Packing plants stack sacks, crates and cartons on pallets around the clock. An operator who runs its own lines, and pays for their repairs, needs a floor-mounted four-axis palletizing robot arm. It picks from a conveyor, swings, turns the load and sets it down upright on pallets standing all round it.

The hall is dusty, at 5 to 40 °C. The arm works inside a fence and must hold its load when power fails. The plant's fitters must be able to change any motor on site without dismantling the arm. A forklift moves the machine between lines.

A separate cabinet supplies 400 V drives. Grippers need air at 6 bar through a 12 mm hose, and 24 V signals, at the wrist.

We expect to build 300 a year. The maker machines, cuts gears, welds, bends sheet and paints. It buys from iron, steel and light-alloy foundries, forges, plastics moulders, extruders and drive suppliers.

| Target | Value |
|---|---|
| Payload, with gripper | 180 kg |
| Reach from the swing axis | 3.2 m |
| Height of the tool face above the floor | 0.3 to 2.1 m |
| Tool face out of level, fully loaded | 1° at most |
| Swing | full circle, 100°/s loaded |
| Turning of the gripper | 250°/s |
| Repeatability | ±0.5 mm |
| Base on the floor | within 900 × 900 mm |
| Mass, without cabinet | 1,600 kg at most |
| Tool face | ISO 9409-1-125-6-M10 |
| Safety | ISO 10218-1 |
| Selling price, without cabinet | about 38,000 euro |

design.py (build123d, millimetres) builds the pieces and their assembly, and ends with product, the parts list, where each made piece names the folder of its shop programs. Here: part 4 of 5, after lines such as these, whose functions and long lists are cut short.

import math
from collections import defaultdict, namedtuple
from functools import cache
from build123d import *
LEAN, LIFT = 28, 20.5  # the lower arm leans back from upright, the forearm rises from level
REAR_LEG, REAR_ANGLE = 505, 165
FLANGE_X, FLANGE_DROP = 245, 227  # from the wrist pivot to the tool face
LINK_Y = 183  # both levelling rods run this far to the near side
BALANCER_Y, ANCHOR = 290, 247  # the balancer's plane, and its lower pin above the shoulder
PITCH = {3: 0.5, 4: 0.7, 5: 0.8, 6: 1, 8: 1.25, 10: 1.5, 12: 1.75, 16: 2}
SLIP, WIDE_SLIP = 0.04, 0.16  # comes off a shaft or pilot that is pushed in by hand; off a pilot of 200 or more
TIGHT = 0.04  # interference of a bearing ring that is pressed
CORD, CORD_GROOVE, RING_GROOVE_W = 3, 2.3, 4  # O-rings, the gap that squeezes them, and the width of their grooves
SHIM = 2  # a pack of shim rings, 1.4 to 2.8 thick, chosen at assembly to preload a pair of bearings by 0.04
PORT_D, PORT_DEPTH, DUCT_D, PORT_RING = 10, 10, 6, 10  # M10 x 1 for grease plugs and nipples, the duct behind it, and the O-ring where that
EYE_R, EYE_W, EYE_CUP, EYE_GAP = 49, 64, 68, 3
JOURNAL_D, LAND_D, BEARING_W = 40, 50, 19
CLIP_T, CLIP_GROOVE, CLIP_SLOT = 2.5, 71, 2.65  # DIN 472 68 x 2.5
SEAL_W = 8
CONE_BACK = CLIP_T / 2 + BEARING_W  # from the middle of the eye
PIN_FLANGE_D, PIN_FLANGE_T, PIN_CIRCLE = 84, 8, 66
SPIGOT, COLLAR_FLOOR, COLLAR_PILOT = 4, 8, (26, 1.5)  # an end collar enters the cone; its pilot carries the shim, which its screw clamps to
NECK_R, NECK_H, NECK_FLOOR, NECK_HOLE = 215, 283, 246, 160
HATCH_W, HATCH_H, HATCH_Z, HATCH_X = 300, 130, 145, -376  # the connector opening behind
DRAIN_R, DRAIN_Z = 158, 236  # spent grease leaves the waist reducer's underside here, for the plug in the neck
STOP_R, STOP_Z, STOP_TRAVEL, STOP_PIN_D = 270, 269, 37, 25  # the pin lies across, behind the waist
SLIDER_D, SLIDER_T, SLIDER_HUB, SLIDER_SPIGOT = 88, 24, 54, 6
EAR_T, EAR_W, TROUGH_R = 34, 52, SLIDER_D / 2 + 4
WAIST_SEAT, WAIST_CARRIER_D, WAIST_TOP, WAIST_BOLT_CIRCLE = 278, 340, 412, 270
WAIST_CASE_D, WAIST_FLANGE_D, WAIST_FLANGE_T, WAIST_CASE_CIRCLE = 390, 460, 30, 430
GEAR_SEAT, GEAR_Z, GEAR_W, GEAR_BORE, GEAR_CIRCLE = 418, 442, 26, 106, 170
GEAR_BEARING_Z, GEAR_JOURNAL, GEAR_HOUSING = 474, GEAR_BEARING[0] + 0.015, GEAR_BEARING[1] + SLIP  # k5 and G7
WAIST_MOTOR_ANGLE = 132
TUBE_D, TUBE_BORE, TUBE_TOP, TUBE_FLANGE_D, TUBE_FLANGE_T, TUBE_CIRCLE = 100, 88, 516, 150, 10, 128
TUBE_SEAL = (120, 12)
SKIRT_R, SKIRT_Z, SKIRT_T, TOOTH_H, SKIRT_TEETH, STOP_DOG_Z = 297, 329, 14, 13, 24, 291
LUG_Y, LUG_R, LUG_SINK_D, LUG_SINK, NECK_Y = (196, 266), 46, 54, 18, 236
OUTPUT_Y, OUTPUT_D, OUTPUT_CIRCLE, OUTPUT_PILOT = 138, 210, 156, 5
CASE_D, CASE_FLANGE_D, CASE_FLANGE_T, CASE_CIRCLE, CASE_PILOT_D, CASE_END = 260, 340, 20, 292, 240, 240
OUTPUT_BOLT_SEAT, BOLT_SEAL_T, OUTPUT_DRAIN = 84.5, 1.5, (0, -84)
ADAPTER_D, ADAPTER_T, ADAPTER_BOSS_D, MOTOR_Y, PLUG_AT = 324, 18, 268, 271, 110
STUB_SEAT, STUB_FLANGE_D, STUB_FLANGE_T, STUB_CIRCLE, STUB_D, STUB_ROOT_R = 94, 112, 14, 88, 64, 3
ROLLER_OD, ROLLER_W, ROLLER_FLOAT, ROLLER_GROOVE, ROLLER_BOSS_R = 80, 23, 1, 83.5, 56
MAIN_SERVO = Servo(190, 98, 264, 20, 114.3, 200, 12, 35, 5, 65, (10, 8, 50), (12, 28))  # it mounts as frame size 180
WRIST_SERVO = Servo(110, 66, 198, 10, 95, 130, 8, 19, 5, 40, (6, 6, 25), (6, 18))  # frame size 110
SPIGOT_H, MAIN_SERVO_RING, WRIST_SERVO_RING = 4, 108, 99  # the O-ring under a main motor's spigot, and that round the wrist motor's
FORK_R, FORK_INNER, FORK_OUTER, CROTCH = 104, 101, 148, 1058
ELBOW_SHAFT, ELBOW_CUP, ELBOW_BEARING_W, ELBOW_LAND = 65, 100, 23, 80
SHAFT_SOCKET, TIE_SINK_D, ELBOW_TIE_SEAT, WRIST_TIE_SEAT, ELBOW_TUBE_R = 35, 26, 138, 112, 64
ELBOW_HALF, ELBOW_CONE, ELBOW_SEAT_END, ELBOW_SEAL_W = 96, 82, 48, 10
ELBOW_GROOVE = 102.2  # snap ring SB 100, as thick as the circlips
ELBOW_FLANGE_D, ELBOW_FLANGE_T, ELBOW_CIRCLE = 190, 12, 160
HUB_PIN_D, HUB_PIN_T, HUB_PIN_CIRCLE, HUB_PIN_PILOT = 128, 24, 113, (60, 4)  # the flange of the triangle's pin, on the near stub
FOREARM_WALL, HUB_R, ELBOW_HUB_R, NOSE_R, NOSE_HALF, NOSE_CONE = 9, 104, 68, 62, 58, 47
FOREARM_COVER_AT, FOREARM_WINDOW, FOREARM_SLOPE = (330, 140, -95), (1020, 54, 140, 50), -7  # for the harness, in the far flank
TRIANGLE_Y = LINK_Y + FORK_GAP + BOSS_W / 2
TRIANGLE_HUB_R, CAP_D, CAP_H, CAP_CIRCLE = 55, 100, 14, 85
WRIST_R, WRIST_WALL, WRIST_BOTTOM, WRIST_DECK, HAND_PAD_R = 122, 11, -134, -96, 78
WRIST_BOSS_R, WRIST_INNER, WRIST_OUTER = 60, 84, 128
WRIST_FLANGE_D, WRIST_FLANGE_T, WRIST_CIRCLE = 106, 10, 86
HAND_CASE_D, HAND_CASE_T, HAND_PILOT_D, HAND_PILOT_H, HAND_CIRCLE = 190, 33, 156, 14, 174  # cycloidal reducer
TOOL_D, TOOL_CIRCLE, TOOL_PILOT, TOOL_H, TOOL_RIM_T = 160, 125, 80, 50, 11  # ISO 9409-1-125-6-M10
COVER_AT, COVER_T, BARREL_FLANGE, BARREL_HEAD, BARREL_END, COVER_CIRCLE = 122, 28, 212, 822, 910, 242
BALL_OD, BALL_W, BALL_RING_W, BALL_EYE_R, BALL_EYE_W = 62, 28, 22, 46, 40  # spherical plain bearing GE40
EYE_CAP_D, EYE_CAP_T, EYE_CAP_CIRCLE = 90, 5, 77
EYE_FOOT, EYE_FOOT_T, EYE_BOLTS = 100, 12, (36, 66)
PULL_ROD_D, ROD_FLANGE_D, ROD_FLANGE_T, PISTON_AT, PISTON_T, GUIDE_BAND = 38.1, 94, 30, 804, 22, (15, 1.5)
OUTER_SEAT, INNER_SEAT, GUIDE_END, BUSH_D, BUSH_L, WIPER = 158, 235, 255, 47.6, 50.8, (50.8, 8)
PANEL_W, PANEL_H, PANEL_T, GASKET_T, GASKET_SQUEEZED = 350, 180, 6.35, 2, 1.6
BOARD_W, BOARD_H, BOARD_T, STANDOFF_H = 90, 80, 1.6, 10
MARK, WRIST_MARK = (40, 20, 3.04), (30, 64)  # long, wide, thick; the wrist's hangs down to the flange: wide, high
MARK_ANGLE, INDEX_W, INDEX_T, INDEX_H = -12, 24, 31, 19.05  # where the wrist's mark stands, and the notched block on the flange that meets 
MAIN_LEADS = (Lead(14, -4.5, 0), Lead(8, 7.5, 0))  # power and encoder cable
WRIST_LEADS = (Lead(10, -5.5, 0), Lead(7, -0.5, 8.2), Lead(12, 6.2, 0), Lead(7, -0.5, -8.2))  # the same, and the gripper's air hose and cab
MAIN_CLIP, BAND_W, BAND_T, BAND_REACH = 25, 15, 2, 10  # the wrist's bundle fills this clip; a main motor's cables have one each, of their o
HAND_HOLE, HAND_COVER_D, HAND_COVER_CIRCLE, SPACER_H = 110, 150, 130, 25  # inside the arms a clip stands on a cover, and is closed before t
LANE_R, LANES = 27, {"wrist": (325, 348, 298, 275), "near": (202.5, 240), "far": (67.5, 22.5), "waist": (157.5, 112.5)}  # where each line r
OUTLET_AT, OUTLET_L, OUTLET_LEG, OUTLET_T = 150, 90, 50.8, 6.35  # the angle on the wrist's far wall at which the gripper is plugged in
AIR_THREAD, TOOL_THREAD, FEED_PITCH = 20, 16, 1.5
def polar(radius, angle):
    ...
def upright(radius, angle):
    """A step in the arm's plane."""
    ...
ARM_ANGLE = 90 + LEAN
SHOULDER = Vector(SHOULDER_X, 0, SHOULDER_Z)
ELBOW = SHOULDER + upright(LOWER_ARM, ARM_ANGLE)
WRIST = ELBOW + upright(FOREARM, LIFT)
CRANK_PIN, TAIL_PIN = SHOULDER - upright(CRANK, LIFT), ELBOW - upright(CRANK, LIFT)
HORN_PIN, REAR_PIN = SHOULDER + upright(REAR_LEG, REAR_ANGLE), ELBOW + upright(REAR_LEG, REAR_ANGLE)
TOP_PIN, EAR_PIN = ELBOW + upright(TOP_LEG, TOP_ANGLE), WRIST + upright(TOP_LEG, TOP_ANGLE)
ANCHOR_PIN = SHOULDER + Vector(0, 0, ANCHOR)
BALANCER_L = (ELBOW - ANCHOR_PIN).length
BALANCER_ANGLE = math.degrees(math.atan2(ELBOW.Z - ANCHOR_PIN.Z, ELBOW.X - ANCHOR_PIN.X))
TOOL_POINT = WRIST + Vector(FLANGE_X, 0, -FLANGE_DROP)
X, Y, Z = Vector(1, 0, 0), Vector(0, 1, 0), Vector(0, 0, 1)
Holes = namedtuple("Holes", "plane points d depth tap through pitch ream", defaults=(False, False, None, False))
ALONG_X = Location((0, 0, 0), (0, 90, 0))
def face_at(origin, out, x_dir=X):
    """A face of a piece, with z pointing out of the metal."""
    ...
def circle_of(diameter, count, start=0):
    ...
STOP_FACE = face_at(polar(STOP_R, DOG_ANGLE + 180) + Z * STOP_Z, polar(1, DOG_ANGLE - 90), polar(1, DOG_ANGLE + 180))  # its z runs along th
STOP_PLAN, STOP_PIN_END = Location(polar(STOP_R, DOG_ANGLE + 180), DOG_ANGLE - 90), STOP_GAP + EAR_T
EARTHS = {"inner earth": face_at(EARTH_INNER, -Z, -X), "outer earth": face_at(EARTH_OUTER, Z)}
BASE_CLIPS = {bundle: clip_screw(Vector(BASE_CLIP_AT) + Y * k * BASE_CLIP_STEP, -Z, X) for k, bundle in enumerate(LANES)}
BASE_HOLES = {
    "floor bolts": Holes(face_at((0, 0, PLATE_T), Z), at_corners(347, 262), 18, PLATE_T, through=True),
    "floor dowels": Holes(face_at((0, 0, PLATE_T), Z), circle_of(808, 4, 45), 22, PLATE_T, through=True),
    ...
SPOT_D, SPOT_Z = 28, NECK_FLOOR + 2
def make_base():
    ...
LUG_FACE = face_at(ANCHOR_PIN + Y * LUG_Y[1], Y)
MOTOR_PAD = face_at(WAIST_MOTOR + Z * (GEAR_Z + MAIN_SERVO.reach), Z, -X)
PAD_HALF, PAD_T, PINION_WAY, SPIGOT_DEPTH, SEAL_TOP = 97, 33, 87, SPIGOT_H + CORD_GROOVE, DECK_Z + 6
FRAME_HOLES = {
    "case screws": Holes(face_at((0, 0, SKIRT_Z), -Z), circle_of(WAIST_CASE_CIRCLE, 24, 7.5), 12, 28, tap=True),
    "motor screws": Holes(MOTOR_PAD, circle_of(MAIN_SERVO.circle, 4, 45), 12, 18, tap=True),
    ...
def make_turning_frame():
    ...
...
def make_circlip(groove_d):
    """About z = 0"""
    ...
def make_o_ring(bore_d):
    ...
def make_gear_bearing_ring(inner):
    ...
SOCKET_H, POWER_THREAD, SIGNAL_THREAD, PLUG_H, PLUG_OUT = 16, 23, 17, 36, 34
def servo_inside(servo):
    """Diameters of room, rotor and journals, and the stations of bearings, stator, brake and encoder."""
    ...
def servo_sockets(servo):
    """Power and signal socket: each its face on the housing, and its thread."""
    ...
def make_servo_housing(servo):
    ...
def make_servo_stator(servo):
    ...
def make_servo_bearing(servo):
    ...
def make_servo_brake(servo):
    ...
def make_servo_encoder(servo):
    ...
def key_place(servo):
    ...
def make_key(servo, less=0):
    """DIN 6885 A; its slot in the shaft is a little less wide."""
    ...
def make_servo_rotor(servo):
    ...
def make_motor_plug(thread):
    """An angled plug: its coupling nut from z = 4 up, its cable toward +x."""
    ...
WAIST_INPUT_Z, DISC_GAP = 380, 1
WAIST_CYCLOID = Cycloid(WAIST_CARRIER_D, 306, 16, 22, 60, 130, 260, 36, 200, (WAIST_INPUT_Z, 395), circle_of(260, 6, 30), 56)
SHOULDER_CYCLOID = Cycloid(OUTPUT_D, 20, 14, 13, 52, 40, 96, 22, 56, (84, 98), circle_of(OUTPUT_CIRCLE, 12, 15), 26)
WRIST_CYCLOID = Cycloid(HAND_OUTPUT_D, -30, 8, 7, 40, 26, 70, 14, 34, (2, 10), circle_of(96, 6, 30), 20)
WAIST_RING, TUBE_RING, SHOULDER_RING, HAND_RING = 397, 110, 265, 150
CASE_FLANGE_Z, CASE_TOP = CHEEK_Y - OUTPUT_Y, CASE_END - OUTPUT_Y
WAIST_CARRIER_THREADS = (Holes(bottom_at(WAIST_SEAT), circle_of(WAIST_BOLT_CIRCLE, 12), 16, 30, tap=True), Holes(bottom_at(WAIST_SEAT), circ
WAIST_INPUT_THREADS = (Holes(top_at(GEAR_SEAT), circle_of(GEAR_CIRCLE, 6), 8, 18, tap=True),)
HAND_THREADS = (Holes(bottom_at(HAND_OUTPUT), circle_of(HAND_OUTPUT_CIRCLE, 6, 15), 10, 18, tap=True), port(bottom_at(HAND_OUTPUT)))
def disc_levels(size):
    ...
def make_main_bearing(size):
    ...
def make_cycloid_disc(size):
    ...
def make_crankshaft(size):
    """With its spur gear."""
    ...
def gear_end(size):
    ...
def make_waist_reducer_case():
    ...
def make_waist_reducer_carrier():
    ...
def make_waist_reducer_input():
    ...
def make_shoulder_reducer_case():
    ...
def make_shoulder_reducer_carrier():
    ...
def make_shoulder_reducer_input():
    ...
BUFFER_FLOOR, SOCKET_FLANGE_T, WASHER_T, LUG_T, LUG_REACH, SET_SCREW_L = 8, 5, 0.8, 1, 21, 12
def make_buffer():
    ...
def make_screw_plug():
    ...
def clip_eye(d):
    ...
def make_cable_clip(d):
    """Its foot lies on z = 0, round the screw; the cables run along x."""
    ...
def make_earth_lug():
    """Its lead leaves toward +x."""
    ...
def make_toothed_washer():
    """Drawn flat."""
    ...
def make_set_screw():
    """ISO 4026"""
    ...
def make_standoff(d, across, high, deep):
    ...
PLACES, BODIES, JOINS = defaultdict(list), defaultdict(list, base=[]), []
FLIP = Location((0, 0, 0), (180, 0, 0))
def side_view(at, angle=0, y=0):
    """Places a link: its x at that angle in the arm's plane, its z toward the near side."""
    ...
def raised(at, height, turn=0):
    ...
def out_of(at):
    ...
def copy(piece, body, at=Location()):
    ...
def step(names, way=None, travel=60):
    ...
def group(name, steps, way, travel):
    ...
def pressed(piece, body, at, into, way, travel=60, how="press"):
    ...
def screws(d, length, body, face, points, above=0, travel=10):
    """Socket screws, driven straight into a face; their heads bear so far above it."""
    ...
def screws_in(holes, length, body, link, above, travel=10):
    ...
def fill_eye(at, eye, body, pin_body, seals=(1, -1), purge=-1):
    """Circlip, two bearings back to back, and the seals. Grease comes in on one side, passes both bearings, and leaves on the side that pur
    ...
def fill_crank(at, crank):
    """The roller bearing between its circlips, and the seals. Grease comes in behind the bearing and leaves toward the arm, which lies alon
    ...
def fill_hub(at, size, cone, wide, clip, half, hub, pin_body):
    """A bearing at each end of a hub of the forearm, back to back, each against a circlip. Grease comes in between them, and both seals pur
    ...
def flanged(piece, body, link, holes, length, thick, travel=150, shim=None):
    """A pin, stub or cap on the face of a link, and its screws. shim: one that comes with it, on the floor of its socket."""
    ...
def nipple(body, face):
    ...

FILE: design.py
def pinned(piece, body, link, holes):
    steps = flanged(piece, body, link, holes, 20, PIN_FLANGE_T)
    return steps if piece == "Long pin" else [*steps, nipple(body, raised(link * holes.plane.location, PIN_FLANGE_T))]


def closed(at, body, piece="End collar", back=None):
    """The collar and screw on the end of a pin that comes from +z. Behind taper bearings it carries the shim; other rings, whose back is given, it clamps."""
    seat, way = raised(at, -(back or CONE_BACK)), out_of(at)
    name = copy(piece, body, seat)
    steps = [step(name, -way)] if back else group(name.lower(), [step(name), step(copy("Preload shim", body, raised(seat, SPIGOT)), way, 20)], -way, 60)
    return [*steps, screws(12, 35, body, seat * FLIP, [(0, 0)], COLLAR_FLOOR)]


def servo(size, sizes, at, body, rotor_body, turn=0):
    inside, shaft = servo_inside(sizes), raised(at, 0, turn)
    parts = [copy(f"{size} servo {part}", body, at) for part in ("housing", "stator", "brake", "encoder")]
    parts += [copy(f"{size} servo bearing", body, raised(at, inside[end][0])) for end in ("front", "rear")]
    parts.append(rotor := copy(f"{size} servo rotor", rotor_body, shaft))
    return [step(parts), pressed(f"{size} key", rotor_body, shaft * key_place(sizes), rotor, Plane(shaft).x_dir, 30)]


def bolted_gear(name, size, sizes, length, body, at):
    """A reducer's input gear comes loose. It is screwed to the motor's shaft, and goes in with the motor."""
    return [step(copy(f"{name} reducer input", body, at), -out_of(at), 80), screws(sizes.thread[0], length, body, raised(at, gear_end(size)) * FLIP, [(0, 0)])]


def reducer(name, size, case, carrier, gear=None):
    """Each of case, carrier and input gear is (body, place)."""
    (low, high), (body, at) = disc_levels(size), carrier
    return step([
        copy(f"{name} reducer case", *case), copy(f"{name} reducer carrier", *carrier), *([copy(f"{name} reducer input", *gear)] if gear else []),
        *[copy(f"{name} reducer bearing", case[0], raised(case[1], z)) for z in (size.start, high)],
        *[copy(f"{name} reducer disc", body, raised(at, z)) for z in (low, low + size.disc + DISC_GAP)],
        *[copy(f"{name} reducer crankshaft", body, at * Location(spot)) for spot in circle_of(size.crank_circle, 3)],
    ])


def cable_clip(body, link, holes):
    face = link * holes.plane.location
    return [step(copy("Main cable clip", body, face), out_of(face), 30), screws_in(holes, 12, body, link, BAND_T)]


def clip_pair(holes):
    """The places of a power cable's clip and an encoder cable's, back to back under one screw."""
    return [raised(holes.plane.location, k * BAND_T, 180 * k) for k in range(len(MAIN_LEADS))]


def motor_clips(body, holes, travel=10):
    steps = [step(copy(piece, body, at), out_of(at), 30) for piece, at in zip(("Power cable clip", "Encoder cable clip"), clip_pair(holes))]
    return [*steps, screws_in(holes, 12, body, HERE, 2 * BAND_T, travel)]


def spacer_end(cover):
    return Holes(face_at(cover.plane.offset(-SPACER_H).origin, -cover.plane.z_dir, cover.plane.x_dir), [(0, 0)], 6, 12)


def hand_cover(body, link, holes):
    face = link * holes.plane.location
    way, spacer = out_of(face), link * spacer_end(holes).plane.location
    cover = [step(copy("Hand cover", body, face)), step(copy("Clip spacer", body, raised(spacer, -SPACER_H)), -way, 20), *cable_clip(body, link, spacer_end(holes))]
    return [*group(f"{body} cover", cover, way, 80), screws_in(holes, 16, body, link, PANEL_T)]


def buffers(body, link, holes):
    face = link * holes.plane.location
    return [step([copy("Buffer", body, face * Location(at)) for at in holes.points], out_of(face), 40), screws_in(holes, 20, body, link, BUFFER_FLOOR)]


def plugs(sizes, at, body):
    return [step(copy(piece, body, at * face.location), out_of(at * face.location), 25) for piece, (face, _) in zip(("Power plug", "Signal plug"), servo_sockets(sizes))]


def zero_mark(body, link, holes, piece="Zero mark"):
    face = link * holes.plane.location
    return [step(copy(piece, body, face), out_of(face), 20), screws_in(holes, 10, body, link, MARK[2])]


def o_ring(size, body, floor, travel=60):
    """It lies on a floor, and is drawn into the face that squeezes it."""
    return step(copy(f"{size} O-ring", body, raised(floor, CORD / 2)), out_of(floor), travel)


def grease_plugs(body, link, holes):
    face = link * holes.plane.location
    return step([copy("Grease plug", body, face * Location(at)) for at in holes.points], out_of(face), 20)


HERE = Location()
ARM_AT, CRANK_AT, FOREARM_AT = side_view(SHOULDER, ARM_ANGLE), side_view(SHOULDER, LIFT + 180), side_view(ELBOW, LIFT)
LEVEL_ROD_AT, TOP_ROD_AT = side_view(HORN_PIN, ARM_ANGLE, -LINK_Y), side_view(TOP_PIN, LIFT, -LINK_Y)
TRIANGLE_AT, WRIST_AT = side_view(ELBOW, REAR_ANGLE - 180, -TRIANGLE_Y), Location(WRIST)
BALANCER_AT, UP_ARM, UP_BALANCER = side_view(ANCHOR_PIN, BALANCER_ANGLE, BALANCER_Y), upright(1, ARM_ANGLE), upright(1, BALANCER_ANGLE)
WAIST_SERVO_AT = MOTOR_PAD.location * FLIP
SHOULDER_SERVO_AT = {side: face_at(SHOULDER + Y * side * MOTOR_Y, -Y * side).location for side in (1, -1)}
HUB_PIN_AT = raised(ARM_AT * ARM_HOLES["near stub"].plane.location, ELBOW_FLANGE_T)
OUTLET_PLACE = WRIST_AT * Location(OUTLET_CORNER)
HAND_AT = raised(Location(WRIST + X * FLANGE_X), WRIST_BOTTOM)
WRIST_SERVO_AT = face_at(WRIST + Vector(FLANGE_X, 0, WRIST_DECK), -Z, -Y).location
PANEL_AT = raised(BASE_HOLES["panel screws"].plane.location, GASKET_SQUEEZED)
LID_AT = PANEL_AT * Location((BOARD_AT, 0, PANEL_T + GASKET_SQUEEZED))
BOARD_PLACE = raised(LID_AT, -STANDOFF_H) * FLIP
EARTH_INSIDE, EARTH_OUTSIDE = (face.location for face in EARTHS.values())
CRANK_EYE_AT, HUB_EYE_AT = side_view(SHOULDER, 0, -CRANK_EYE) * FLIP, side_view(ELBOW, 0, -TRIANGLE_Y - TRIANGLE_EYE) * FLIP
EYES = {name: side_view(at, 0, y) for name, at, y in (("crank", CRANK_PIN, 0), ("tail", TAIL_PIN, 0), ("horn", HORN_PIN, -LINK_Y), ("rear", REAR_PIN, -LINK_Y), ("top", TOP_PIN, -LINK_Y), ("ear", EAR_PIN, -EAR_Y))}

def waist_steps():
    frame, gear_turn = copy("Turning frame", "frame"), WAIST_MOTOR_ANGLE
    gear_at = raised(HERE, GEAR_SEAT, gear_turn)
    drive = [
        reducer("Waist", WAIST_CYCLOID, ("frame", HERE), ("base", HERE), ("centre gear", raised(HERE, 0, gear_turn))),
        step(gear := copy("Centre gear", "centre gear", gear_at), Z),
        screws(8, 55, "centre gear", gear_at, CENTRE_GEAR.holes[0].points, GEAR_TOP - GEAR_SINK[1]),
        step(rings := [copy(f"Gear bearing {ring} ring", body, raised(HERE, GEAR_BEARING_Z)) for ring, body in (("inner", "centre gear"), ("outer", "frame"))], Z),
        o_ring("Waist", "frame", top_at(SKIRT_Z - CORD_GROOVE).location, 180),
        o_ring("Tube", "base", bottom_at(WAIST_SEAT + CORD_GROOVE).location),
        step(tube := copy("Cable tube", "base", raised(HERE, WAIST_SEAT)), -Z, 260),
        *[pressed("Grommet", "base", mouth.location, tube, mouth.z_dir, 20) for mouth in (bottom_at(WAIST_SEAT - TUBE_FLANGE_T), top_at(TUBE_TOP))],
        o_ring("Port", "base", face_at((DRAIN_R, 0, WAIST_SEAT + CORD_GROOVE), -Z).location, 20),
        screws_in(WAIST_CARRIER_THREADS[1], 20, "base", HERE, TUBE_FLANGE_T),
    ]
    JOINS.append([rings[0], gear, "press"])
    turning = [
        step(frame),
        *fill_eye(EYES["horn"], frame, "frame", "level rod"),
        step(copy("Balancer pin", "frame", LUG_FACE.location), Y),
        *closed(LUG_FACE.location, "frame", back=LUG_Y[1] - LUG_Y[0] - LUG_SINK),
        *[part for name in ("near", "far", "waist") for part in motor_clips("frame", FRAME_HOLES[name + " clip"], 100)],
        *cable_clip("frame", HERE, FRAME_HOLES["deck clip"]),
        *group("waist reducer", drive, -Z, 260),
        screws_in(FRAME_HOLES["case screws"], 55, "frame", HERE, WAIST_FLANGE_T),
        pressed("Tube seal", "frame", raised(HERE, SEAL_TOP - 0.5) * FLIP, frame, Z),
        *[grease_plugs("frame", HERE, FRAME_HOLES[name]) for name in ("grease inlet", "vent")],
        *[part for name in ("buffers", "back buffers") for part in buffers("frame", HERE, FRAME_HOLES[name])],
        *[part for name in ("waist", "arm", "crank") for part in zero_mark("frame", HERE, FRAME_HOLES[name + " mark"])],
    ]
    slider, set_screw = copy("Stop slider", "stop slider", STOP_FACE.location), BASE_HOLES["set screw"].plane.location
    stop = [step(slider), *[pressed("Crush tube", "stop slider", raised(end, SLIDER_HUB / 2), slider, out_of(end), 20) for end in (STOP_FACE.location, STOP_FACE.location * FLIP)]]
    return [
        step(copy("Base", "base")),
        grease_plugs("base", HERE, BASE_HOLES["grease outlet"]),
        *cable_clip("base", HERE, BASE_CLIPS["wrist"]),
        *[part for name in ("near", "far", "waist") for part in motor_clips("base", BASE_CLIPS[name])],
        *zero_mark("base", HERE, BASE_HOLES["mark"]),
        *group("stop slider", stop, Z, 100),
        step(copy("Stop pin", "base", STOP_FACE.location), STOP_FACE.z_dir, 2 * STOP_PIN_END + 20),
        step(copy("Set screw", "base", raised(set_screw, SET_SCREW_L - (EAR_W - STOP_PIN_D + SLIP) / 2)), out_of(set_screw), 20),
        # the earth screws go in dry
        step(copy("Earth lug", "base", EARTH_INSIDE), -Z, 20),
        *[part for at in (raised(EARTH_INSIDE, LUG_T), EARTH_OUTSIDE) for part in (step(copy("Earth washer", "base", at), out_of(at), 20), screws(8, 12, "base", at, [(0, 0)], WASHER_T))],
        *group("turning frame", turning, Z, 100),
        screws(16, 55, "base", bottom_at(SPOT_Z).location, BASE_HOLES["carrier bolts"].points),
    ]


def shoulder_steps():
    crank = copy("Crank", "crank", CRANK_AT)
    lever = [
        step(crank),
        *fill_crank(CRANK_EYE_AT, crank),
        *pinned("Greased pin", "crank", CRANK_AT, CRANK_HOLES["pin"]),
        grease_plugs("crank", CRANK_AT, CRANK_HOLES["grease outlet"]),
        *zero_mark("crank", CRANK_AT, CRANK_HOLES["mark"]),
    ]
    arm = [
        step(copy("Lower arm", "lower arm", ARM_AT)),
        *zero_mark("lower arm", ARM_AT, ARM_HOLES["mark"]),
        *cable_clip("lower arm", ARM_AT, ARM_HOLES["clip"]),
        *hand_cover("lower arm", ARM_AT, ARM_HOLES["cover"]),
        *buffers("lower arm", ARM_AT, ARM_HOLES["buffers"]),
        grease_plugs("lower arm", ARM_AT, ARM_HOLES["grease outlet"]),
        *flanged("Crank stub", "lower arm", ARM_AT, ARM_HOLES["crank stub"], 30, STUB_FLANGE_T, 260),
        *group("crank", lever, -Y, 200),
        *closed(CRANK_EYE_AT, "lower arm", "End sleeve", ROLLER_W / 2),
    ]
    steps = group("lower arm", arm, Z, 600)
    for side, body, link, rotor, holes in ((1, "lower arm", ARM_AT, "shoulder rotor", ARM_HOLES), (-1, "crank", CRANK_AT, "crank rotor", CRANK_HOLES)):
        out, at = Y * side, face_at(SHOULDER + Y * side * OUTPUT_Y, Y * side).location
        output, adapter_at = link * holes["output bolts"].plane.location, raised(at, CASE_FLANGE_Z + CASE_FLANGE_T)
        drive = [
            reducer("Shoulder", SHOULDER_CYCLOID, ("frame", at), (body, output)),
            o_ring("Shoulder", "frame", raised(at, CASE_FLANGE_Z + CORD_GROOVE) * FLIP, 90),
            o_ring("Shoulder", "frame", raised(adapter_at, -CORD_GROOVE)),
            o_ring("Port", body, output * Location((*OUTPUT_DRAIN, CORD_GROOVE)) * FLIP, 20),
        ]
        steps += [
            *group(f"{body} reducer", drive, out, 150),
            step([copy("Bolt seal", body, output * Location((*spot, OUTPUT_BOLT_SEAT))) for spot in holes["output bolts"].points], out),
            screws_in(holes["output bolts"], 110, body, link, OUTPUT_BOLT_SEAT + BOLT_SEAL_T),
            step(copy("Motor adapter", "frame", adapter_at), out),
            screws(12, 65, "frame", adapter_at, MOTOR_ADAPTER.holes[0].points, ADAPTER_T),
            grease_plugs("frame", adapter_at, MOTOR_ADAPTER.holes[2]),
            o_ring("Main servo", "frame", raised(adapter_at, ADAPTER_H - SPIGOT_DEPTH)),
            *group(f"{body} motor", servo("Main", MAIN_SERVO, SHOULDER_SERVO_AT[side], "frame", rotor) + bolted_gear("Shoulder", SHOULDER_CYCLOID, MAIN_SERVO, 30, rotor, at), out, 110),
            screws_in(MOTOR_ADAPTER.holes[1], 35, "frame", adapter_at, MAIN_SERVO.flange),
            *plugs(MAIN_SERVO, SHOULDER_SERVO_AT[side], "frame"),
        ]
    rod = copy("Drive rod", "drive rod", side_view(CRANK_PIN, ARM_ANGLE))
    turn = 180 - WAIST_MOTOR_ANGLE  # a gap of the pinion faces a tooth of the centre gear
    pinion_at = raised(MOTOR_PAD.location, -MAIN_SERVO.shoulder - PINION_H, -turn)
    motor = [
        *servo("Main", MAIN_SERVO, WAIST_SERVO_AT, "frame", "waist rotor", turn),
        step(copy("Waist pinion", "waist rotor", pinion_at), -Z),
        step(copy("Pinion cap", "waist rotor", pinion_at * FLIP), -Z),
        screws(12, 35, "waist rotor", pinion_at * FLIP, [(0, 0)], PINION_CAP_T),
    ]
    return steps + [
        *group("drive rod", [step(rod), *fill_eye(EYES["crank"], rod, "drive rod", "crank"), *fill_eye(EYES["tail"], rod, "drive rod", "forearm")], Y, 300),
        *closed(EYES["crank"], "crank"),
        o_ring("Main servo", "frame", raised(MOTOR_PAD.location, -SPIGOT_DEPTH)),
        *group("waist motor", motor, Z, 300),
        screws_in(FRAME_HOLES["motor screws"], 35, "frame", HERE, MAIN_SERVO.flange, MAIN_SERVO.length),
        *plugs(MAIN_SERVO, WAIST_SERVO_AT, "frame"),
    ]


def upper_steps():
    forearm, level, top = copy("Forearm", "forearm", FOREARM_AT), copy("Level rod", "level rod", LEVEL_ROD_AT), copy("Top rod", "top rod", TOP_ROD_AT)
    triangle = copy("Triangle", "triangle", TRIANGLE_AT)
    hubs = [
        step(forearm),
        *fill_hub(FOREARM_AT, "Elbow", ELBOW_CONE, ELBOW_BEARING_W, ELBOW_CLIP, ELBOW_HALF, forearm, "lower arm"),
        *fill_hub(side_view(WRIST), "Pivot", NOSE_CONE, BEARING_W, NOSE_CLIP, NOSE_HALF, forearm, "wrist"),
        *[nipple("forearm", FOREARM_AT * face.location) for face in (ELBOW_NIPPLE, NOSE_NIPPLE)],
        *hand_cover("forearm", FOREARM_AT, FOREARM_HOLES["cover"]),
        *cable_clip("forearm", FOREARM_AT, FOREARM_HOLES["outer clip"]),
    ]
    far_at = ARM_AT * ARM_HOLES["far stub"].plane.location
    shaft = [step(far := copy("Far elbow stub", "lower arm", far_at)), pressed("Elbow shaft", "lower arm", raised(far_at, ELBOW_FLOOR) * FLIP, far, -Y)]
    plate = [
        step(triangle),
        *fill_eye(HUB_EYE_AT, triangle, "triangle", "lower arm", seals=(1,), purge=1),
        *pinned("Greased pin", "triangle", TRIANGLE_AT, TRIANGLE_HOLES["rear pin"]),
        *pinned("Long pin", "triangle", TRIANGLE_AT, TRIANGLE_HOLES["top pin"]),
        *group("top rod", [step(top), *fill_eye(EYES["top"], top, "top rod", "triangle", purge=None)], Y, 80),
        *closed(EYES["top"], "triangle"),
    ]
    cap_at = TRIANGLE_AT * TRIANGLE_HOLES["cap"].plane.location
    return [
        *group("forearm", hubs, UP_ARM, 300),
        *group("elbow shaft", shaft, Y, 290),
        screws_in(ARM_HOLES["far stub"], 30, "lower arm", ARM_AT, ELBOW_FLANGE_T),
        step(copy("Elbow cone shim", "lower arm", raised(ARM_AT * ARM_HOLES["near stub"].plane.location, ELBOW_STUB_END)), -Y, 100),
        *flanged("Near elbow stub", "lower arm", ARM_AT, ARM_HOLES["near stub"], 30, ELBOW_FLANGE_T, shim=("Elbow shim", ELBOW_FLOOR)),
        screws(16, 280, "lower arm", HUB_PIN_AT, [(0, 0)], ELBOW_TIE_SEAT - FORK_OUTER - ELBOW_FLANGE_T, 30),
        step(copy("Triangle pin", "lower arm", HUB_PIN_AT), -Y),
        screws(8, 35, "lower arm", HUB_PIN_AT, TRIANGLE_PIN.holes[0].points, HUB_PIN_T),
        *pinned("Short pin", "forearm", FOREARM_AT, FOREARM_HOLES["pin"]),
        *closed(EYES["tail"], "forearm", "End sleeve"),
        *group("level rod", [step(level), *fill_eye(EYES["rear"], level, "level rod", "triangle")], UP_ARM, 150),
        *pinned("Short pin", "level rod", LEVEL_ROD_AT, LEVEL_ROD_HOLES["pin"]),
        *closed(EYES["horn"], "level rod", "End sleeve"),
        *group("triangle", plate, -Y, 120),
        *closed(HUB_EYE_AT, "lower arm"),
        *flanged("Hub cap", "triangle", TRIANGLE_AT, TRIANGLE_HOLES["cap"], 20, CAP_H - 4, 30),
        nipple("triangle", raised(cap_at, CAP_H + 4)),
        *closed(EYES["rear"], "triangle"),
    ]


def wrist_steps():
    housing, tool_at = copy("Wrist housing", "wrist", WRIST_AT), Location(TOOL_POINT)
    drive = [
        reducer("Wrist", WRIST_CYCLOID, ("wrist", HAND_AT), ("flange", HAND_AT)),
        o_ring("Wrist", "wrist", raised(HAND_AT, HAND_PILOT_H)),
        grease_plugs("flange", HAND_AT, HAND_THREADS[1]),
    ]
    motor = servo("Wrist", WRIST_SERVO, WRIST_SERVO_AT, "wrist", "flange rotor") + bolted_gear("Wrist", WRIST_CYCLOID, WRIST_SERVO, 20, "flange rotor", raised(HAND_AT, 0, -90))
    wrist = [
        step(housing),
        *fill_eye(EYES["ear"], housing, "wrist", "top rod", purge=None),
        *zero_mark("wrist", WRIST_AT, WRIST_HOLES["mark"], "Wrist mark"),
        *cable_clip("wrist", WRIST_AT, WRIST_HOLES["clip"]),
        step(copy("Outlet bracket", "wrist", OUTLET_PLACE), Y),
        screws_in(WRIST_HOLES["outlet"], 16, "wrist", WRIST_AT, OUTLET_T),
        *[step(copy(piece, "wrist", OUTLET_PLACE * holes.plane.location), -Z, 40) for piece, holes in zip(FEEDS, OUTLET_HOLES[1:])],
        *group("wrist reducer", drive, -Z, 60),
        screws_in(WRIST_HOLES["case screws"], 50, "wrist", WRIST_AT, HAND_CASE_T),
        step(copy("Tool flange", "flange", tool_at), -Z),
        screws(10, 40, "flange", tool_at * FLIP, TOOL_FLANGE.holes[2].points, -TOOL_SINK[1]),
        step(copy("Index block", "flange", raised(tool_at, TOOL_H - TOOL_RIM_T, MARK_ANGLE)), INDEX_FACE.z_dir, 20),
        screws_in(TOOL_FLANGE.holes[3], 40, "flange", tool_at, INDEX_T),
        grease_plugs("wrist", WRIST_AT, WRIST_HOLES["grease"]),
        o_ring("Wrist servo", "wrist", raised(WRIST_AT * HAND_PAD.location, -CORD_GROOVE)),
        *group("wrist motor", motor, Z, 500),
        screws_in(WRIST_HOLES["motor screws"], 20, "wrist", WRIST_AT, WRIST_SERVO.flange, WRIST_SERVO.length),
        *plugs(WRIST_SERVO, WRIST_SERVO_AT, "wrist"),
    ]
    return [
        *group("wrist", wrist, X, 300),
        *flanged("Wrist stub", "wrist", WRIST_AT, WRIST_HOLES["near stub"], 25, WRIST_FLANGE_T, 220),
        step(copy("Wrist cone shim", "wrist", raised(WRIST_AT * WRIST_HOLES["far stub"].plane.location, WRIST_STUB_END)), Y, 100),
        *flanged("Wrist sleeve", "wrist", WRIST_AT, WRIST_HOLES["far stub"], 25, WRIST_FLANGE_T, shim=("Wrist shim", WRIST_FLOOR)),
        screws(16, 55, "wrist", WRIST_AT * WRIST_HOLES["far stub"].plane.location, [(0, 0)], WRIST_TIE_SEAT - WRIST_OUTER, 30),
        *pinned("Long pin", "top rod", TOP_ROD_AT, TOP_ROD_HOLES["pin"]),
        *closed(EYES["ear"], "top rod"),
    ]


def station(along):
    """On the balancer's axis, z toward the elbow."""
    return BALANCER_AT * Location((along, 0, 0)) * ALONG_X


def balancer_steps():
    outward = BALANCER_AT * FLIP  # both eyes face away from the arm
    cover, eye, head = copy("Balancer cover", "barrel", station(COVER_AT)), copy("Rod eye", "piston rod", outward), copy("Barrel head", "barrel", outward)
    flange_at, top_eye = station(EYE_FOOT + EYE_FOOT_T), BALANCER_AT * Location((BALANCER_L, 0, 0))
    barrel = [step(tube := copy("Barrel", "barrel", station(BARREL_AT))), pressed("Barrel flange", "barrel", station(BARREL_AT), tube, -UP_BALANCER, 70, "weld"), step(head, UP_BALANCER)]
    JOINS.append([head, tube, "weld"])
    # a press closes the springs while the piston is screwed on; after that the rod flange rests in the cover and holds them
    steps = [
        step(cover),
        pressed("Guide bush", "barrel", station(COVER_AT + BUSH_AT), cover, -UP_BALANCER, 130),
        pressed("Rod wiper", "barrel", station(COVER_AT + BUSH_AT) * FLIP, cover, -UP_BALANCER, 80),
        step(copy("Piston rod", "piston rod", station(PULL_ROD_AT)), UP_BALANCER, 150),
        step(copy("Rod flange", "piston rod", flange_at), -UP_BALANCER),
        screws(16, 35, "piston rod", flange_at * FLIP, [(0, 0)], -17),
        step(copy("Inner spring", "barrel", station(INNER_SEAT)), UP_BALANCER, 640),
        step(copy("Outer spring", "barrel", station(OUTER_SEAT)), UP_BALANCER, 680),
        step(copy("Piston", "piston rod", station(PISTON_AT)), UP_BALANCER),
        screws(16, 55, "piston rod", station(PISTON_AT + PISTON_SEAT), [(0, 0)]),
        {"put": [copy("Guide band", "piston rod", station(PISTON_AT))], "in_place": "wound"},
        *group("barrel", barrel, UP_BALANCER, 760),
        screws_in(BARREL_FLANGE_PIECE.holes[0], 35, "barrel", station(BARREL_AT), COVER_T - COVER_SINK[1]),
        screws_in(HEAD_HOLES["jacks"], 16, "barrel", outward, 0),
        step(eye, -UP_BALANCER),
        screws(8, 25, "piston rod", outward * EYE_HOLES["foot"].plane.location, EYE_HOLES["foot"].points),
    ]
    for at, holder, holes, body, pin_body in ((BALANCER_AT, eye, EYE_HOLES, "piston rod", "frame"), (top_eye, head, HEAD_HOLES, "barrel", "lower arm")):
        rings = [copy("Ball outer ring", body, at), copy("Ball inner ring", pin_body, at)]
        JOINS.append([rings[0], holder, "press"])
        steps += [step(rings, Y), *flanged("Eye cap", body, outward, holes["cap"], 16, EYE_CAP_T, 30)]
    return [*group("balancer", steps, Y, 100), *closed(BALANCER_AT, "frame", back=BALL_W / 2), *closed(top_eye, "lower arm", back=BALL_W / 2)]


def panel_steps():
    steps = [step(copy("Connector plate", "base", PANEL_AT))]
    for piece, at in zip(("Power socket", "Signal socket"), SOCKET_AT):
        face = PANEL_AT * Location((at, 0, PANEL_T))
        steps += [step(copy(piece, "base", face), -X), screws(4, 10, "base", face, SOCKET_HOLES, SOCKET_FLANGE_T)]
    steps += [step(copy(piece, "base", PANEL_AT * Location((*at, PANEL_T))), -X, 40) for piece, (_, at, _) in FEEDS.items()]
    lid = [
        step(copy("Battery lid", "base", LID_AT)),
        step([copy("Standoff", "base", BOARD_PLACE * Location((*at, -STANDOFF_H))) for at in BOARD_HOLES], X, 20),
        step(copy("Battery board", "base", BOARD_PLACE), X, 30),
        screws(3, 6, "base", BOARD_PLACE, BOARD_HOLES, BOARD_T),
    ]
    return [
        step(copy("Plate gasket", "base", raised(PANEL_AT, -GASKET_SQUEEZED)), -X, 30),
        *group("connector plate", steps, -X, 80),
        screws_in(BASE_HOLES["panel screws"], 20, "base", HERE, GASKET_SQUEEZED + PANEL_T),
        step(copy("Lid gasket", "base", raised(LID_AT, -GASKET_SQUEEZED)), -X, 30),
        *group("battery lid", lid, -X, 60),
        screws(6, 16, "base", LID_AT, LID_SCREWS, PANEL_T),
    ]


ORDER = waist_steps() + shoulder_steps() + upper_steps() + wrist_steps() + balancer_steps() + panel_steps()


def copies(piece, shape):
    return [at * shape for at in PLACES[piece]]


# ======================================================================== what each piece is

WHITE, IRON, ALLOY = "#f2f2f2 paint", "ductile iron", "alloy steel 42CrMo4"
MOTOR_GREY = "#3a3a3c paint"


def threads(*groups):
    """The tapped holes of a bought unit."""
    mouth = lambda holes, at: holes.plane.from_local_coords(at)
    return [{"male": False, "d": h.d, "pitch": h.pitch or PITCH[h.d], "from": list(mouth(h, at)), "to": list(mouth(h, at) - h.plane.z_dir * h.depth)} for h in groups for at in h.points]


def axial_thread(male, d, pitch, start, end):
    return {"male": male, "d": d, "pitch": pitch, "from": [0, 0, start], "to": [0, 0, end]}


def made(material, finish, *names):
    return {name: {"folder": name.lower().replace(" ", "_"), "material": material, "finish": finish} for name in names}


def bought(what, material, finish, grams, **more):
    return {"bought": what, "material": material, "finish": finish, "grams": grams, **more}

def servo_pieces(size, sizes, what, grams):
    sockets = [{"male": True, "d": d, "pitch": 1, "from": list(face.origin + face.z_dir * SOCKET_H), "to": list(face.origin + face.z_dir * 2)} for face, d in servo_sockets(sizes)]
    d, deep = sizes.thread
    return {
        f"{size} servo housing": bought(what, "aluminium", MOTOR_GREY, grams[0], threads=sockets),
        f"{size} servo stator": bought(what, "electrical steel and copper", "copper", grams[1]),
        f"{size} servo rotor": bought(what, "steel", "ground steel", grams[2], threads=[axial_thread(False, d, PITCH[d], sizes.reach, sizes.reach - deep)]),
        f"{size} servo bearing": bought(what, "bearing steel 100Cr6", "ground steel", grams[3]),
        f"{size} servo brake": bought(what, "steel", "blackened steel", grams[4]),
        f"{size} servo encoder": bought(what, "aluminium", "black plastic", grams[5]),
    }


def reducer_pieces(size, what, finish, grams, carrier=(), gear=()):
    tapped = {"carrier": carrier, "input": gear}
    return {
        f"{size} reducer {part}": bought(what + ", with main bearings and seals", "steel", finish if part == "case" else "ground steel", weight, threads=threads(*tapped.get(part, ())))
        for part, weight in zip(("case", "carrier", "input", "bearing", "disc", "crankshaft"), grams)}


PIECES = {
    **made(IRON, WHITE, "Base", "Turning frame", "Lower arm", "Crank", "Drive rod", "Forearm", "Level rod", "Triangle", "Top rod", "Wrist housing", "Rod eye", "Motor adapter", "Balancer cover"),
    **made("cast steel", WHITE, "Barrel head"),
    **made("structural steel S355", WHITE, "Barrel", "Barrel flange", "Stop slider"),
    **made(ALLOY, WHITE, "Long pin", "Greased pin", "Short pin", "Balancer pin", "Near elbow stub", "Far elbow stub", "Triangle pin", "Wrist stub", "Wrist sleeve", "Crank stub"),
    **made(ALLOY, "blackened steel", "Elbow shaft", "Stop pin"),
    **made("steel C45", WHITE, "Hub cap", "Eye cap", "Rod flange"),
    **made("steel C45", "blackened steel", "End collar", "End sleeve", "Piston", "Cable tube", "Pinion cap"),
    **made("steel C45", "nickel", "Tool flange"),
    **made(ALLOY, "steel", "Centre gear", "Waist pinion"),
    **made("hardened shaft steel", "chrome", "Piston rod"),
    **made("spring steel", "blackened steel", "Outer spring", "Inner spring"),
    **made("mild steel S235", WHITE, "Connector plate", "Battery lid", "Index block", "Outlet bracket", "Hand cover", "Crush tube"),
    **made("stainless steel 304", "stainless steel", "Zero mark", "Wrist mark"),
    **made("rubber NBR", "black rubber", "Plate gasket", "Lid gasket"),
    **made("FR4", "green", "Battery board"),
    **servo_pieces("Main", MAIN_SERVO, "AC servo motor 400 V, 5.5 kW, 35 N m at 1500 rpm, 3000 rpm at most, with shaft seal, 24 V brake 45 N m and 23-bit absolute encoder, PTC thermal protector in the winding", (5500, 10500, 7800, 450, 3200, 150)),
    **servo_pieces("Wrist", WRIST_SERVO, "AC servo motor 400 V, 1.8 kW, 6 N m at 3000 rpm, with shaft seal, 24 V brake 8 N m and 23-bit absolute encoder, PTC thermal protector in the winding", (1600, 2700, 1900, 120, 900, 150)),
    **reducer_pieces("Waist", "hollow cycloidal reducer, size 320C, 35.61 to 1, 3136 N m rated, 7840 N m to start and stop, tilting moment 20.6 kN m, 39 kN m momentary", WHITE, (22500, 40000, 5000, 1700, 7200, 700), WAIST_CARRIER_THREADS, WAIST_INPUT_THREADS),
    **reducer_pieces("Shoulder", "cycloidal reducer, size 380N, 162 to 1, 3724 N m rated, 9310 N m to start and stop, tilting moment 7 kN m", WHITE, (14500, 18500, 700, 850, 2800, 280)),
    **reducer_pieces("Wrist", "cycloidal reducer, 61 to 1, 780 N m", "#8a8c90 paint", (3300, 4300, 150, 170, 550, 70), HAND_THREADS),
    "Pivot bearing cup": bought("taper roller bearing 32008, 40 x 68 x 19", "bearing steel 100Cr6", "ground steel", 89),
    "Pivot bearing cone": bought("taper roller bearing 32008, 40 x 68 x 19", "bearing steel 100Cr6", "ground steel", 181),
    "Elbow bearing cup": bought("taper roller bearing 32013, 65 x 100 x 23", "bearing steel 100Cr6", "ground steel", 220),
    "Elbow bearing cone": bought("taper roller bearing 32013, 65 x 100 x 23", "bearing steel 100Cr6", "ground steel", 420),
    "Crank bearing inner ring": bought("spherical roller bearing 22208, 40 x 80 x 23, 90 kN static", "bearing steel 100Cr6", "ground steel", 320),
    "Crank bearing outer ring": bought("spherical roller bearing 22208, 40 x 80 x 23, 90 kN static", "bearing steel 100Cr6", "ground steel", 210),
    "Guide bush": bought("plain bush, oil-impregnated sintered bronze, 38.1 x 47.6 x 50.8", "sintered bronze", "bronze", 220),
    "Guide band": bought("piston guide strip 15 x 1.5, bronze-filled PTFE, 630 long", "PTFE", "#6b5a3c plastic", 44, flexible=True),
    "Rod wiper": bought("rod wiper 38.1 x 50.8 x 8, nbr in a steel case", "rubber", "black rubber", 14),
    "Gear bearing inner ring": bought("ball bearing 61824 C3, 120 x 150 x 16", "bearing steel 100Cr6", "ground steel", 330),
    "Gear bearing outer ring": bought("ball bearing 61824 C3, 120 x 150 x 16", "bearing steel 100Cr6", "ground steel", 240),
    "Ball outer ring": bought("spherical plain bearing GE40 UK-2RS, maintenance-free, hard chrome on PTFE fabric, 40 x 62 x 28", "bearing steel 100Cr6", "blackened steel", 160),
    "Ball inner ring": bought("spherical plain bearing GE40 UK-2RS, maintenance-free, hard chrome on PTFE fabric, 40 x 62 x 28", "bearing steel 100Cr6", "ground steel", 160),
    "Pivot seal": bought("rotary shaft seal 50 x 68 x 8, type A, nbr", "rubber", "black rubber", 28),
    "Crank seal": bought("rotary shaft seal 50 x 80 x 8, type A, nbr", "rubber", "black rubber", 45),
    "Elbow seal": bought("rotary shaft seal 80 x 100 x 10, type A, nbr", "rubber", "black rubber", 60),
    "Tube seal": bought("rotary shaft seal 100 x 120 x 12, type A, nbr", "rubber", "black rubber", 90),
    **{f"{size} O-ring": {"bought": f"ORING {bore_d}x{CORD}", "material": "rubber NBR"} for size, bore_d in (
        ("Waist", WAIST_RING), ("Tube", TUBE_RING), ("Shoulder", SHOULDER_RING), ("Wrist", HAND_RING), ("Main servo", MAIN_SERVO_RING), ("Wrist servo", WRIST_SERVO_RING), ("Port", PORT_RING))},
    "Bolt seal": bought("bonded sealing washer for M16, 16.7 x 24 x 1.5, hardened steel with a bonded lip", "steel", "zinc steel", 3),
    "Eye circlip": bought("bore circlip DIN 472 68 x 2.5, groove 71 x 2.65", "spring steel", "blackened steel", 20, flexible=True),
    "Crank circlip": bought("bore circlip DIN 472 80 x 2.5, groove 83.5 x 2.65", "spring steel", "blackened steel", 22, flexible=True),
    "Elbow circlip": bought("bore snap ring SB 100 x 2.5, groove 102.2 x 2.65", "spring steel", "blackened steel", 45, flexible=True),
    "Preload shim": bought("pack of shim rings 26 x 37, 2 thick, steel, DIN 988", "spring steel", "ground steel", 9),
    "Elbow shim": bought("pack of shim rings 52 x 65, 2 thick, steel, DIN 988", "spring steel", "ground steel", 19),
    "Wrist shim": bought("pack of shim rings 28 x 40, 2 thick, steel, DIN 988", "spring steel", "ground steel", 10),
    "Elbow cone shim": bought("pack of shim rings 65 x 80, 2 thick, steel", "spring steel", "ground steel", 27),
    "Wrist cone shim": bought("pack of shim rings 40 x 50, 2 thick, steel, DIN 988", "spring steel", "ground steel", 11),
    "Earth washer": bought("toothed lock washer DIN 6797 A for M8, 8.4 x 15 x 0.8", "spring steel", "zinc steel", 0.6),
    "Set screw": {"bought": f"ISO4026 M8x{SET_SCREW_L}", "finish": "zinc steel"},
    "Earth lug": bought("ring cable lug M8 for 6 mm2, tinned copper", "copper", "zinc steel", 3),
    "Main key": bought("parallel key DIN6885 A 10 x 8 x 50, steel C45", "steel C45", "steel", 30),
    "Wrist key": bought("parallel key DIN6885 A 6 x 6 x 25, steel C45", "steel C45", "steel", 7),
    "Power plug": bought("angled motor plug M23, 8 poles, keyed, 630 V 30 A", "zinc", MOTOR_GREY, 130, threads=[axial_thread(False, POWER_THREAD, 1, 4, SOCKET_H)]),
    "Signal plug": bought("angled encoder plug M17, 12 poles, keyed, shielded", "zinc", MOTOR_GREY, 70, threads=[axial_thread(False, SIGNAL_THREAD, 1, 4, SOCKET_H)]),
    "Power socket": bought("modular rectangular panel connector 16B with earth: four modules, each of 3 poles of 40 A and 4 of 10 A, 690 V", "aluminium", "grey paint", 330),
    "Signal socket": bought("rectangular panel connector 16B, 40 poles, shielded, 250 V 10 A", "aluminium", "grey paint", 300),
    "Buffer": bought("polyurethane stop buffer 45 x 35, with steel washer, for M8", "polyurethane", WHITE, 70),
    "Main cable clip": bought("cushioned cable clamp, 25 mm, for M6", "steel", "zinc steel", 22),
    "Power cable clip": bought("cushioned cable clamp, 14 mm, for M6", "steel", "zinc steel", 15),
    "Encoder cable clip": bought("cushioned cable clamp, 8 mm, for M6", "steel", "zinc steel", 11),
    "Clip spacer": bought("steel hexagon spacer M6, 25 long, with a 6 mm stud", "steel", "zinc steel", 15, threads=[axial_thread(True, 6, 1, -0.5, -6), axial_thread(False, 6, 1, SPACER_H, SPACER_H - 12)]),
    "Air fitting": bought("bulkhead push-in fitting for 12 mm tube, M20 x 1.5, 10 bar", "brass", "nickel", 45, threads=[axial_thread(True, AIR_THREAD, FEED_PITCH, 0, -9)]),
    "Tool socket": bought("panel socket M12, 12 poles, keyed, 30 V 1.5 A, thread M16 x 1.5", "brass", "nickel", 25, threads=[axial_thread(True, TOOL_THREAD, FEED_PITCH, 0, -9)]),
    "Grommet": bought("rubber cable bushing 80 x 88", "rubber", "black rubber", 22),
    "Grease plug": bought("screw plug DIN908 M10x1, steel, hexagon socket 5, with sealing ring", "mild steel S235", "zinc steel", 7, threads=[axial_thread(True, 10, 1, -1.5, -8)]),
    "Grease nipple": bought("straight cone-head grease fitting, M10x1", "zinc steel", "zinc steel", 6, threads=[axial_thread(True, PORT_D, 1, 0, -5.5)]),
    "Standoff": bought("brass board spacer M3, 10 long, with a 6 mm stud", "brass", "brass", 2, threads=[axial_thread(True, 3, 0.5, -0.75, -6), axial_thread(False, 3, 0.5, STANDOFF_H, STANDOFF_H - 7)]),
    # all screws are of class 12.9 and tightened to torque; all but the earth screws get locking compound
    **{piece: {"bought": "ISO4762 " + piece.split()[1], "finish": "zinc steel"} for piece in PLACES if piece.startswith("Screw M")},
}


def hinge(name, on, moves, at, axis=Y, **more):
    return {"name": name, "type": "hinge", "on": on, "moves": moves, "at": list(at), "axis": list(axis), **more}


def on_balancer(along):
    return list(station(along).position)


Station = namedtuple("Station", "body at way across", defaults=(Y,))


def on_link(body, link, at, way, across=Z):
    """A station of the harness, given in a link's own coordinates."""
    turn = Location((0, 0, 0), link.orientation)
    return Station(body, (link * Location(at)).position, (turn * Location(way)).position, (turn * Location(across)).position)


def in_clip(body, link, holes, across):
    return on_link(body, link * holes.plane.location, clip_eye(MAIN_CLIP), X, across)


def in_clips(body, holes, way):
    """Each of a main motor's cables has its own station there."""
    return {lead: Station(body, (at * Location(clip_eye(lead.d))).position, way) for lead, at in zip(MAIN_LEADS, clip_pair(holes))}


def cable(d, stations):
    return {"d": d, "finish": "black rubber", "through": [[s.body, list(Vector(s.at)), list(Vector(s.way).normalized())] for s in stations]}


def beside(lead, stations):
    """One line's place in a bundle."""
    shift = lambda s: Vector(s.across).normalized() * lead.across + Vector(s.way).cross(Vector(s.across)).normalized() * lead.aside
    return [s[lead] if isinstance(s, dict) else s._replace(at=Vector(s.at) + shift(s)) for s in stations]


def motor_ends(level, sizes, motor_at, body):
    """Where a motor's power and encoder cable start, at the sockets, and where they end, at its plugs."""
    return [(on_link("base", PANEL_AT, (socket, level, PANEL_T - SOCKET_DEPTH), -Z), on_link(body, motor_at * face.location, (PLUG_OUT, 0, PLUG_H), -X))
            for socket, (face, _) in zip(SOCKET_AT, servo_sockets(sizes))]


def bundle(name, leads, ends, run):
    """From its clip in the base it sags in a free loop and rises loose through the tube: over a metre to the frame's clip, for the waist's half turn."""
    holes, cables = BASE_CLIPS[name], []
    clip, y = in_clips("base", holes, X) if leads is MAIN_LEADS else in_clip("base", HERE, holes, -Y), holes.plane.origin.Y
    for lead, lane, (start, *end) in zip(leads, LANES[name], ends):
        up = polar(LANE_R, lane)
        loop = [clip, Station("base", (-45, 0.8 * y, 42), X), Station("base", (up.X + 112, 0.4 * y + up.Y / 2, 112), Z)]
        tube = [Station("base", up + Z * NECK_FLOOR, Z), Station("frame", up + Z * (TUBE_TOP - 16), Z)]
        cables.append(cable(lead.d, [start, *beside(lead, loop), *tube, *beside(lead, run), *end]))
    return cables


WAIST_RUN = [Station("frame", (-9, 56, 556), (0.25, 1, 0.17), X), Station("frame", (17, 130, 550), (0.5, 1, 0.35), X), in_clips("frame", FRAME_HOLES["waist clip"], Z)]
NEAR_RUN = [
    Station("frame", (7, -77, 561), (0.4, -0.9, 0.25), (0.9, 0.4, 0)),
    Station("frame", (34, -142, 604), (0.2, -0.55, 0.8), X),
    in_clips("frame", FRAME_HOLES["near clip"], Z),
    Station("frame", (48, -166, 762), (0.15, -0.35, 1), X),
    Station("frame", (88, -250, 825), (0.5, -1, 0.1), (0.6, 0.3, -0.7)),
]
FAR_RUN = [
    Station("frame", (48, 72, 580), (0.5, 0.8, 0.6), (0.9, -0.4, 0)),
    in_clips("frame", FRAME_HOLES["far clip"], Z),
    Station("frame", (72, 168, 756), (0, 0.35, 1), X),
    Station("frame", (100, 258, 822), (0.45, 1, 0.1), (0.6, -0.3, 0.7)),
]
WRIST_RUN = [  # clipped on both sides of shoulder, elbow and wrist pivot, with slack for each range; between the clips a spiral wrap guards it
    Station("frame", (76, -10, 584), (1, 0.15, -0.1), Y),
    in_clip("frame", HERE, FRAME_HOLES["deck clip"], Y),
    Station("frame", (312, 28, 600), Z, Y),
    Station("frame", (214, 36, 676), (-1, 0, 0.15), Y),
    Station("frame", (120, 46, 752), (0.1, 0, 1), Y),  # this bow pays out round the crank stub
    Station("frame", (214, 58, 860), (0.45, 0, 1), Y),
    in_clip("lower arm", ARM_AT, ARM_HOLES["clip"], -Z),
    on_link("lower arm", ARM_AT, (360, 42, -20), (1, 0.05, 0.25), -Z),
    in_clip("lower arm", ARM_AT, spacer_end(ARM_HOLES["cover"]), -Y),
    on_link("lower arm", ARM_AT, (720, -45, 36), X, -Z),
    on_link("lower arm", ARM_AT, (885, 22, 52), X, -Z),  # and this one round the elbow's hub
    on_link("lower arm", ARM_AT, (CROTCH, -62, 0), X, -Z),
    on_link("forearm", FOREARM_AT, polar(ELBOW_TUBE_R + 14, -20), polar(1, 80), -Z),
    on_link("forearm", FOREARM_AT, (160, 150, -10), (1, 0.3, -0.3), -Z),
    in_clip("forearm", FOREARM_AT, spacer_end(FOREARM_HOLES["cover"]), -Z),
    on_link("forearm", FOREARM_AT, (820, 78, -5), (1, -0.1, -0.15), -Z),
    on_link("forearm", FOREARM_AT, (*FOREARM_WINDOW[:2], -61), (1, -0.12, -0.65), (-0.55, 0, -0.85)),
    in_clip("forearm", FOREARM_AT, FOREARM_HOLES["outer clip"], Z),
    on_link("wrist", WRIST_AT, (-15, 192, 0), X, Y),
    in_clip("wrist", WRIST_AT, WRIST_HOLES["clip"], Z),
]
WRIST_ENDS = [
    *[(start, on_link("wrist", WRIST_AT, (x, 117, -22), (0.6, -0.8, -0.1)), end) for x, (start, end) in zip((196, 212), motor_ends(-27, WRIST_SERVO, WRIST_SERVO_AT, "wrist"))],
    *[(on_link("base", PANEL_AT, (*at, PANEL_T - FEED_TAIL), -Z), on_link("wrist", OUTLET_PLACE, (*outlet, FEED_TAIL), -Z)) for _, at, outlet in FEEDS.values()],
]
CABLES = [
    *bundle("waist", MAIN_LEADS, motor_ends(27, MAIN_SERVO, WAIST_SERVO_AT, "frame"), WAIST_RUN),
    *bundle("far", MAIN_LEADS, motor_ends(9, MAIN_SERVO, SHOULDER_SERVO_AT[1], "frame"), FAR_RUN),
    *bundle("near", MAIN_LEADS, motor_ends(-9, MAIN_SERVO, SHOULDER_SERVO_AT[-1], "frame"), NEAR_RUN),
    *bundle("wrist", WRIST_LEADS, WRIST_ENDS, WRIST_RUN),
    cable(5, [on_link("base", BOARD_PLACE, (*BOARD_PLUG, BOARD_T + 7), Z), Station("base", (-318, 8, HATCH_Z), Y), on_link("base", PANEL_AT, (SOCKET_AT[1] + 10, 0, PANEL_T - SOCKET_DEPTH), Z)]),
    cable(4, [on_link("base", EARTH_INSIDE, (LUG_REACH, 0, 3.2), X), Station("base", (-324, 148, 185), (-0.1, -0.15, -1)), on_link("base", PANEL_AT, (SOCKET_AT[0] - 12, 0, PANEL_T - SOCKET_DEPTH), Z)]),
]

if __name__ == "__main__":
    assembly = Compound(children=[
        *copies("Turning frame", make_turning_frame()),  # Turning frame
        *copies("Waist reducer case", make_waist_reducer_case()),  # Waist reducer case
        *copies("Waist reducer carrier", make_waist_reducer_carrier()),  # Waist reducer carrier
        *copies("Waist reducer input", make_waist_reducer_input()),  # Waist reducer input
        *copies("Waist reducer bearing", make_main_bearing(WAIST_CYCLOID)),  # Waist reducer bearing
        *copies("Waist reducer disc", make_cycloid_disc(WAIST_CYCLOID)),  # Waist reducer disc
        *copies("Waist reducer crankshaft", make_crankshaft(WAIST_CYCLOID)),  # Waist reducer crankshaft
        *copies("Centre gear", make_centre_gear()),  # Centre gear
        *copies("Gear bearing inner ring", make_gear_bearing_ring(True)),  # Gear bearing inner ring
        *copies("Gear bearing outer ring", make_gear_bearing_ring(False)),  # Gear bearing outer ring
        *copies("Waist O-ring", make_o_ring(WAIST_RING)),  # Waist O-ring
        *copies("Tube O-ring", make_o_ring(TUBE_RING)),  # Tube O-ring
        *copies("Cable tube", make_cable_tube()),  # Cable tube
        *copies("Port O-ring", make_o_ring(PORT_RING)),  # Port O-ring
        *copies("Stop slider", make_stop_slider()),  # Stop slider
        *copies("Crush tube", make_crush_tube()),  # Crush tube
        *copies("Set screw", make_set_screw()),  # Set screw
        *copies("Stop pin", make_stop_pin()),  # Stop pin
        *copies("Eye circlip", make_circlip(CLIP_GROOVE)),  # Eye circlip
        *copies("Pivot bearing cup", make_bearing_cup(SMALL_TAPER)),  # Pivot bearing cup
        *copies("Pivot bearing cone", make_bearing_cone(SMALL_TAPER)),  # Pivot bearing cone
        *copies("Preload shim", sleeve(37, COLLAR_PILOT[0], 0, SHIM)),  # Preload shim
        *copies("Pivot seal", make_lip_seal(LAND_D, EYE_CUP, SEAL_W)),  # Pivot seal
        *copies("Balancer pin", make_balancer_pin()),  # Balancer pin
        *copies("End collar", make_end_collar()),  # End collar
        *copies("Main cable clip", make_cable_clip(MAIN_CLIP)),  # Main cable clip
        *copies("Power cable clip", make_cable_clip(MAIN_LEADS[0].d)),  # Power cable clip
        *copies("Encoder cable clip", make_cable_clip(MAIN_LEADS[1].d)),  # Encoder cable clip
        *copies("Hand cover", make_hand_cover()),  # Hand cover
        *copies("Clip spacer", make_standoff(6, 10, SPACER_H, 12)),  # Clip spacer
        *copies("Tube seal", make_lip_seal(TUBE_D, *TUBE_SEAL)),  # Tube seal
        *copies("Grease plug", make_screw_plug()),  # Grease plug
        *copies("Buffer", make_buffer()),  # Buffer
        *copies("Zero mark", make_zero_mark()),  # Zero mark
        *copies("Base", make_base()),  # Base
        *copies("Earth lug", make_earth_lug()),  # Earth lug
        *copies("Earth washer", make_toothed_washer()),  # Earth washer
        *copies("Crank", make_crank()),  # Crank
        *copies("Lower arm", make_lower_arm()),  # Lower arm
        *copies("Crank stub", make_crank_stub()),  # Crank stub
        *copies("Crank bearing inner ring", make_roller_ring(True)),  # Crank bearing inner ring
        *copies("Crank bearing outer ring", make_roller_ring(False)),  # Crank bearing outer ring
        *copies("Crank circlip", make_circlip(ROLLER_GROOVE)),  # Crank circlip
        *copies("Crank seal", make_lip_seal(LAND_D, ROLLER_OD + TIGHT, SEAL_W)),  # Crank seal
        *copies("Long pin", make_long_pin()),  # Long pin
        *copies("Greased pin", make_greased_pin()),  # Greased pin
        *copies("Shoulder reducer case", make_shoulder_reducer_case()),  # Shoulder reducer case
        *copies("Shoulder reducer carrier", make_shoulder_reducer_carrier()),  # Shoulder reducer carrier
        *copies("Shoulder reducer input", make_shoulder_reducer_input()),  # Shoulder reducer input
        *copies("Shoulder reducer bearing", make_main_bearing(SHOULDER_CYCLOID)),  # Shoulder reducer bearing
        *copies("Shoulder reducer disc", make_cycloid_disc(SHOULDER_CYCLOID)),  # Shoulder reducer disc
        *copies("Shoulder reducer crankshaft", make_crankshaft(SHOULDER_CYCLOID)),  # Shoulder reducer crankshaft
        *copies("Shoulder O-ring", make_o_ring(SHOULDER_RING)),  # Shoulder O-ring
        *copies("Bolt seal", sleeve(24, 16.7, 0, BOLT_SEAL_T)),  # Bolt seal
        *copies("Motor adapter", make_motor_adapter()),  # Motor adapter
        *copies("Main servo O-ring", make_o_ring(MAIN_SERVO_RING)),  # Main servo O-ring
        *copies("Main servo housing", make_servo_housing(MAIN_SERVO)),  # Main servo housing
        *copies("Main servo stator", make_servo_stator(MAIN_SERVO)),  # Main servo stator
        *copies("Main servo brake", make_servo_brake(MAIN_SERVO)),  # Main servo brake
        *copies("Main servo encoder", make_servo_encoder(MAIN_SERVO)),  # Main servo encoder
        *copies("Main servo bearing", make_servo_bearing(MAIN_SERVO)),  # Main servo bearing
        *copies("Main servo rotor", make_servo_rotor(MAIN_SERVO)),  # Main servo rotor
        *copies("Main key", make_key(MAIN_SERVO)),  # Main key
        *copies("Power plug", make_motor_plug(POWER_THREAD)),  # Power plug
        *copies("Signal plug", make_motor_plug(SIGNAL_THREAD)),  # Signal plug
        *copies("Drive rod", make_drive_rod()),  # Drive rod
        *copies("Waist pinion", make_waist_pinion()),  # Waist pinion
        *copies("Pinion cap", make_pinion_cap()),  # Pinion cap
        *copies("Forearm", make_forearm()),  # Forearm
        *copies("Level rod", make_level_rod()),  # Level rod
        *copies("Top rod", make_top_rod()),  # Top rod
        *copies("Triangle", make_triangle()),  # Triangle
        *copies("Elbow circlip", make_circlip(ELBOW_GROOVE)),  # Elbow circlip
        *copies("Elbow bearing cup", make_bearing_cup(LARGE_TAPER)),  # Elbow bearing cup
        *copies("Elbow bearing cone", make_bearing_cone(LARGE_TAPER)),  # Elbow bearing cone
        *copies("Elbow shim", sleeve(ELBOW_SHAFT - 0.1, 52, 0, SHIM)),  # Elbow shim
        *copies("Elbow shaft", make_elbow_shaft()),  # Elbow shaft
        *copies("Triangle pin", make_triangle_pin()),  # Triangle pin
        *copies("Elbow seal", make_lip_seal(ELBOW_LAND, ELBOW_CUP, ELBOW_SEAL_W)),  # Elbow seal
        *copies("Wrist shim", sleeve(JOURNAL_D - 0.1, 28, 0, SHIM)),  # Wrist shim
        *copies("Elbow cone shim", sleeve(ELBOW_LAND - 0.1, ELBOW_SHAFT, 0, SHIM)),  # Elbow cone shim
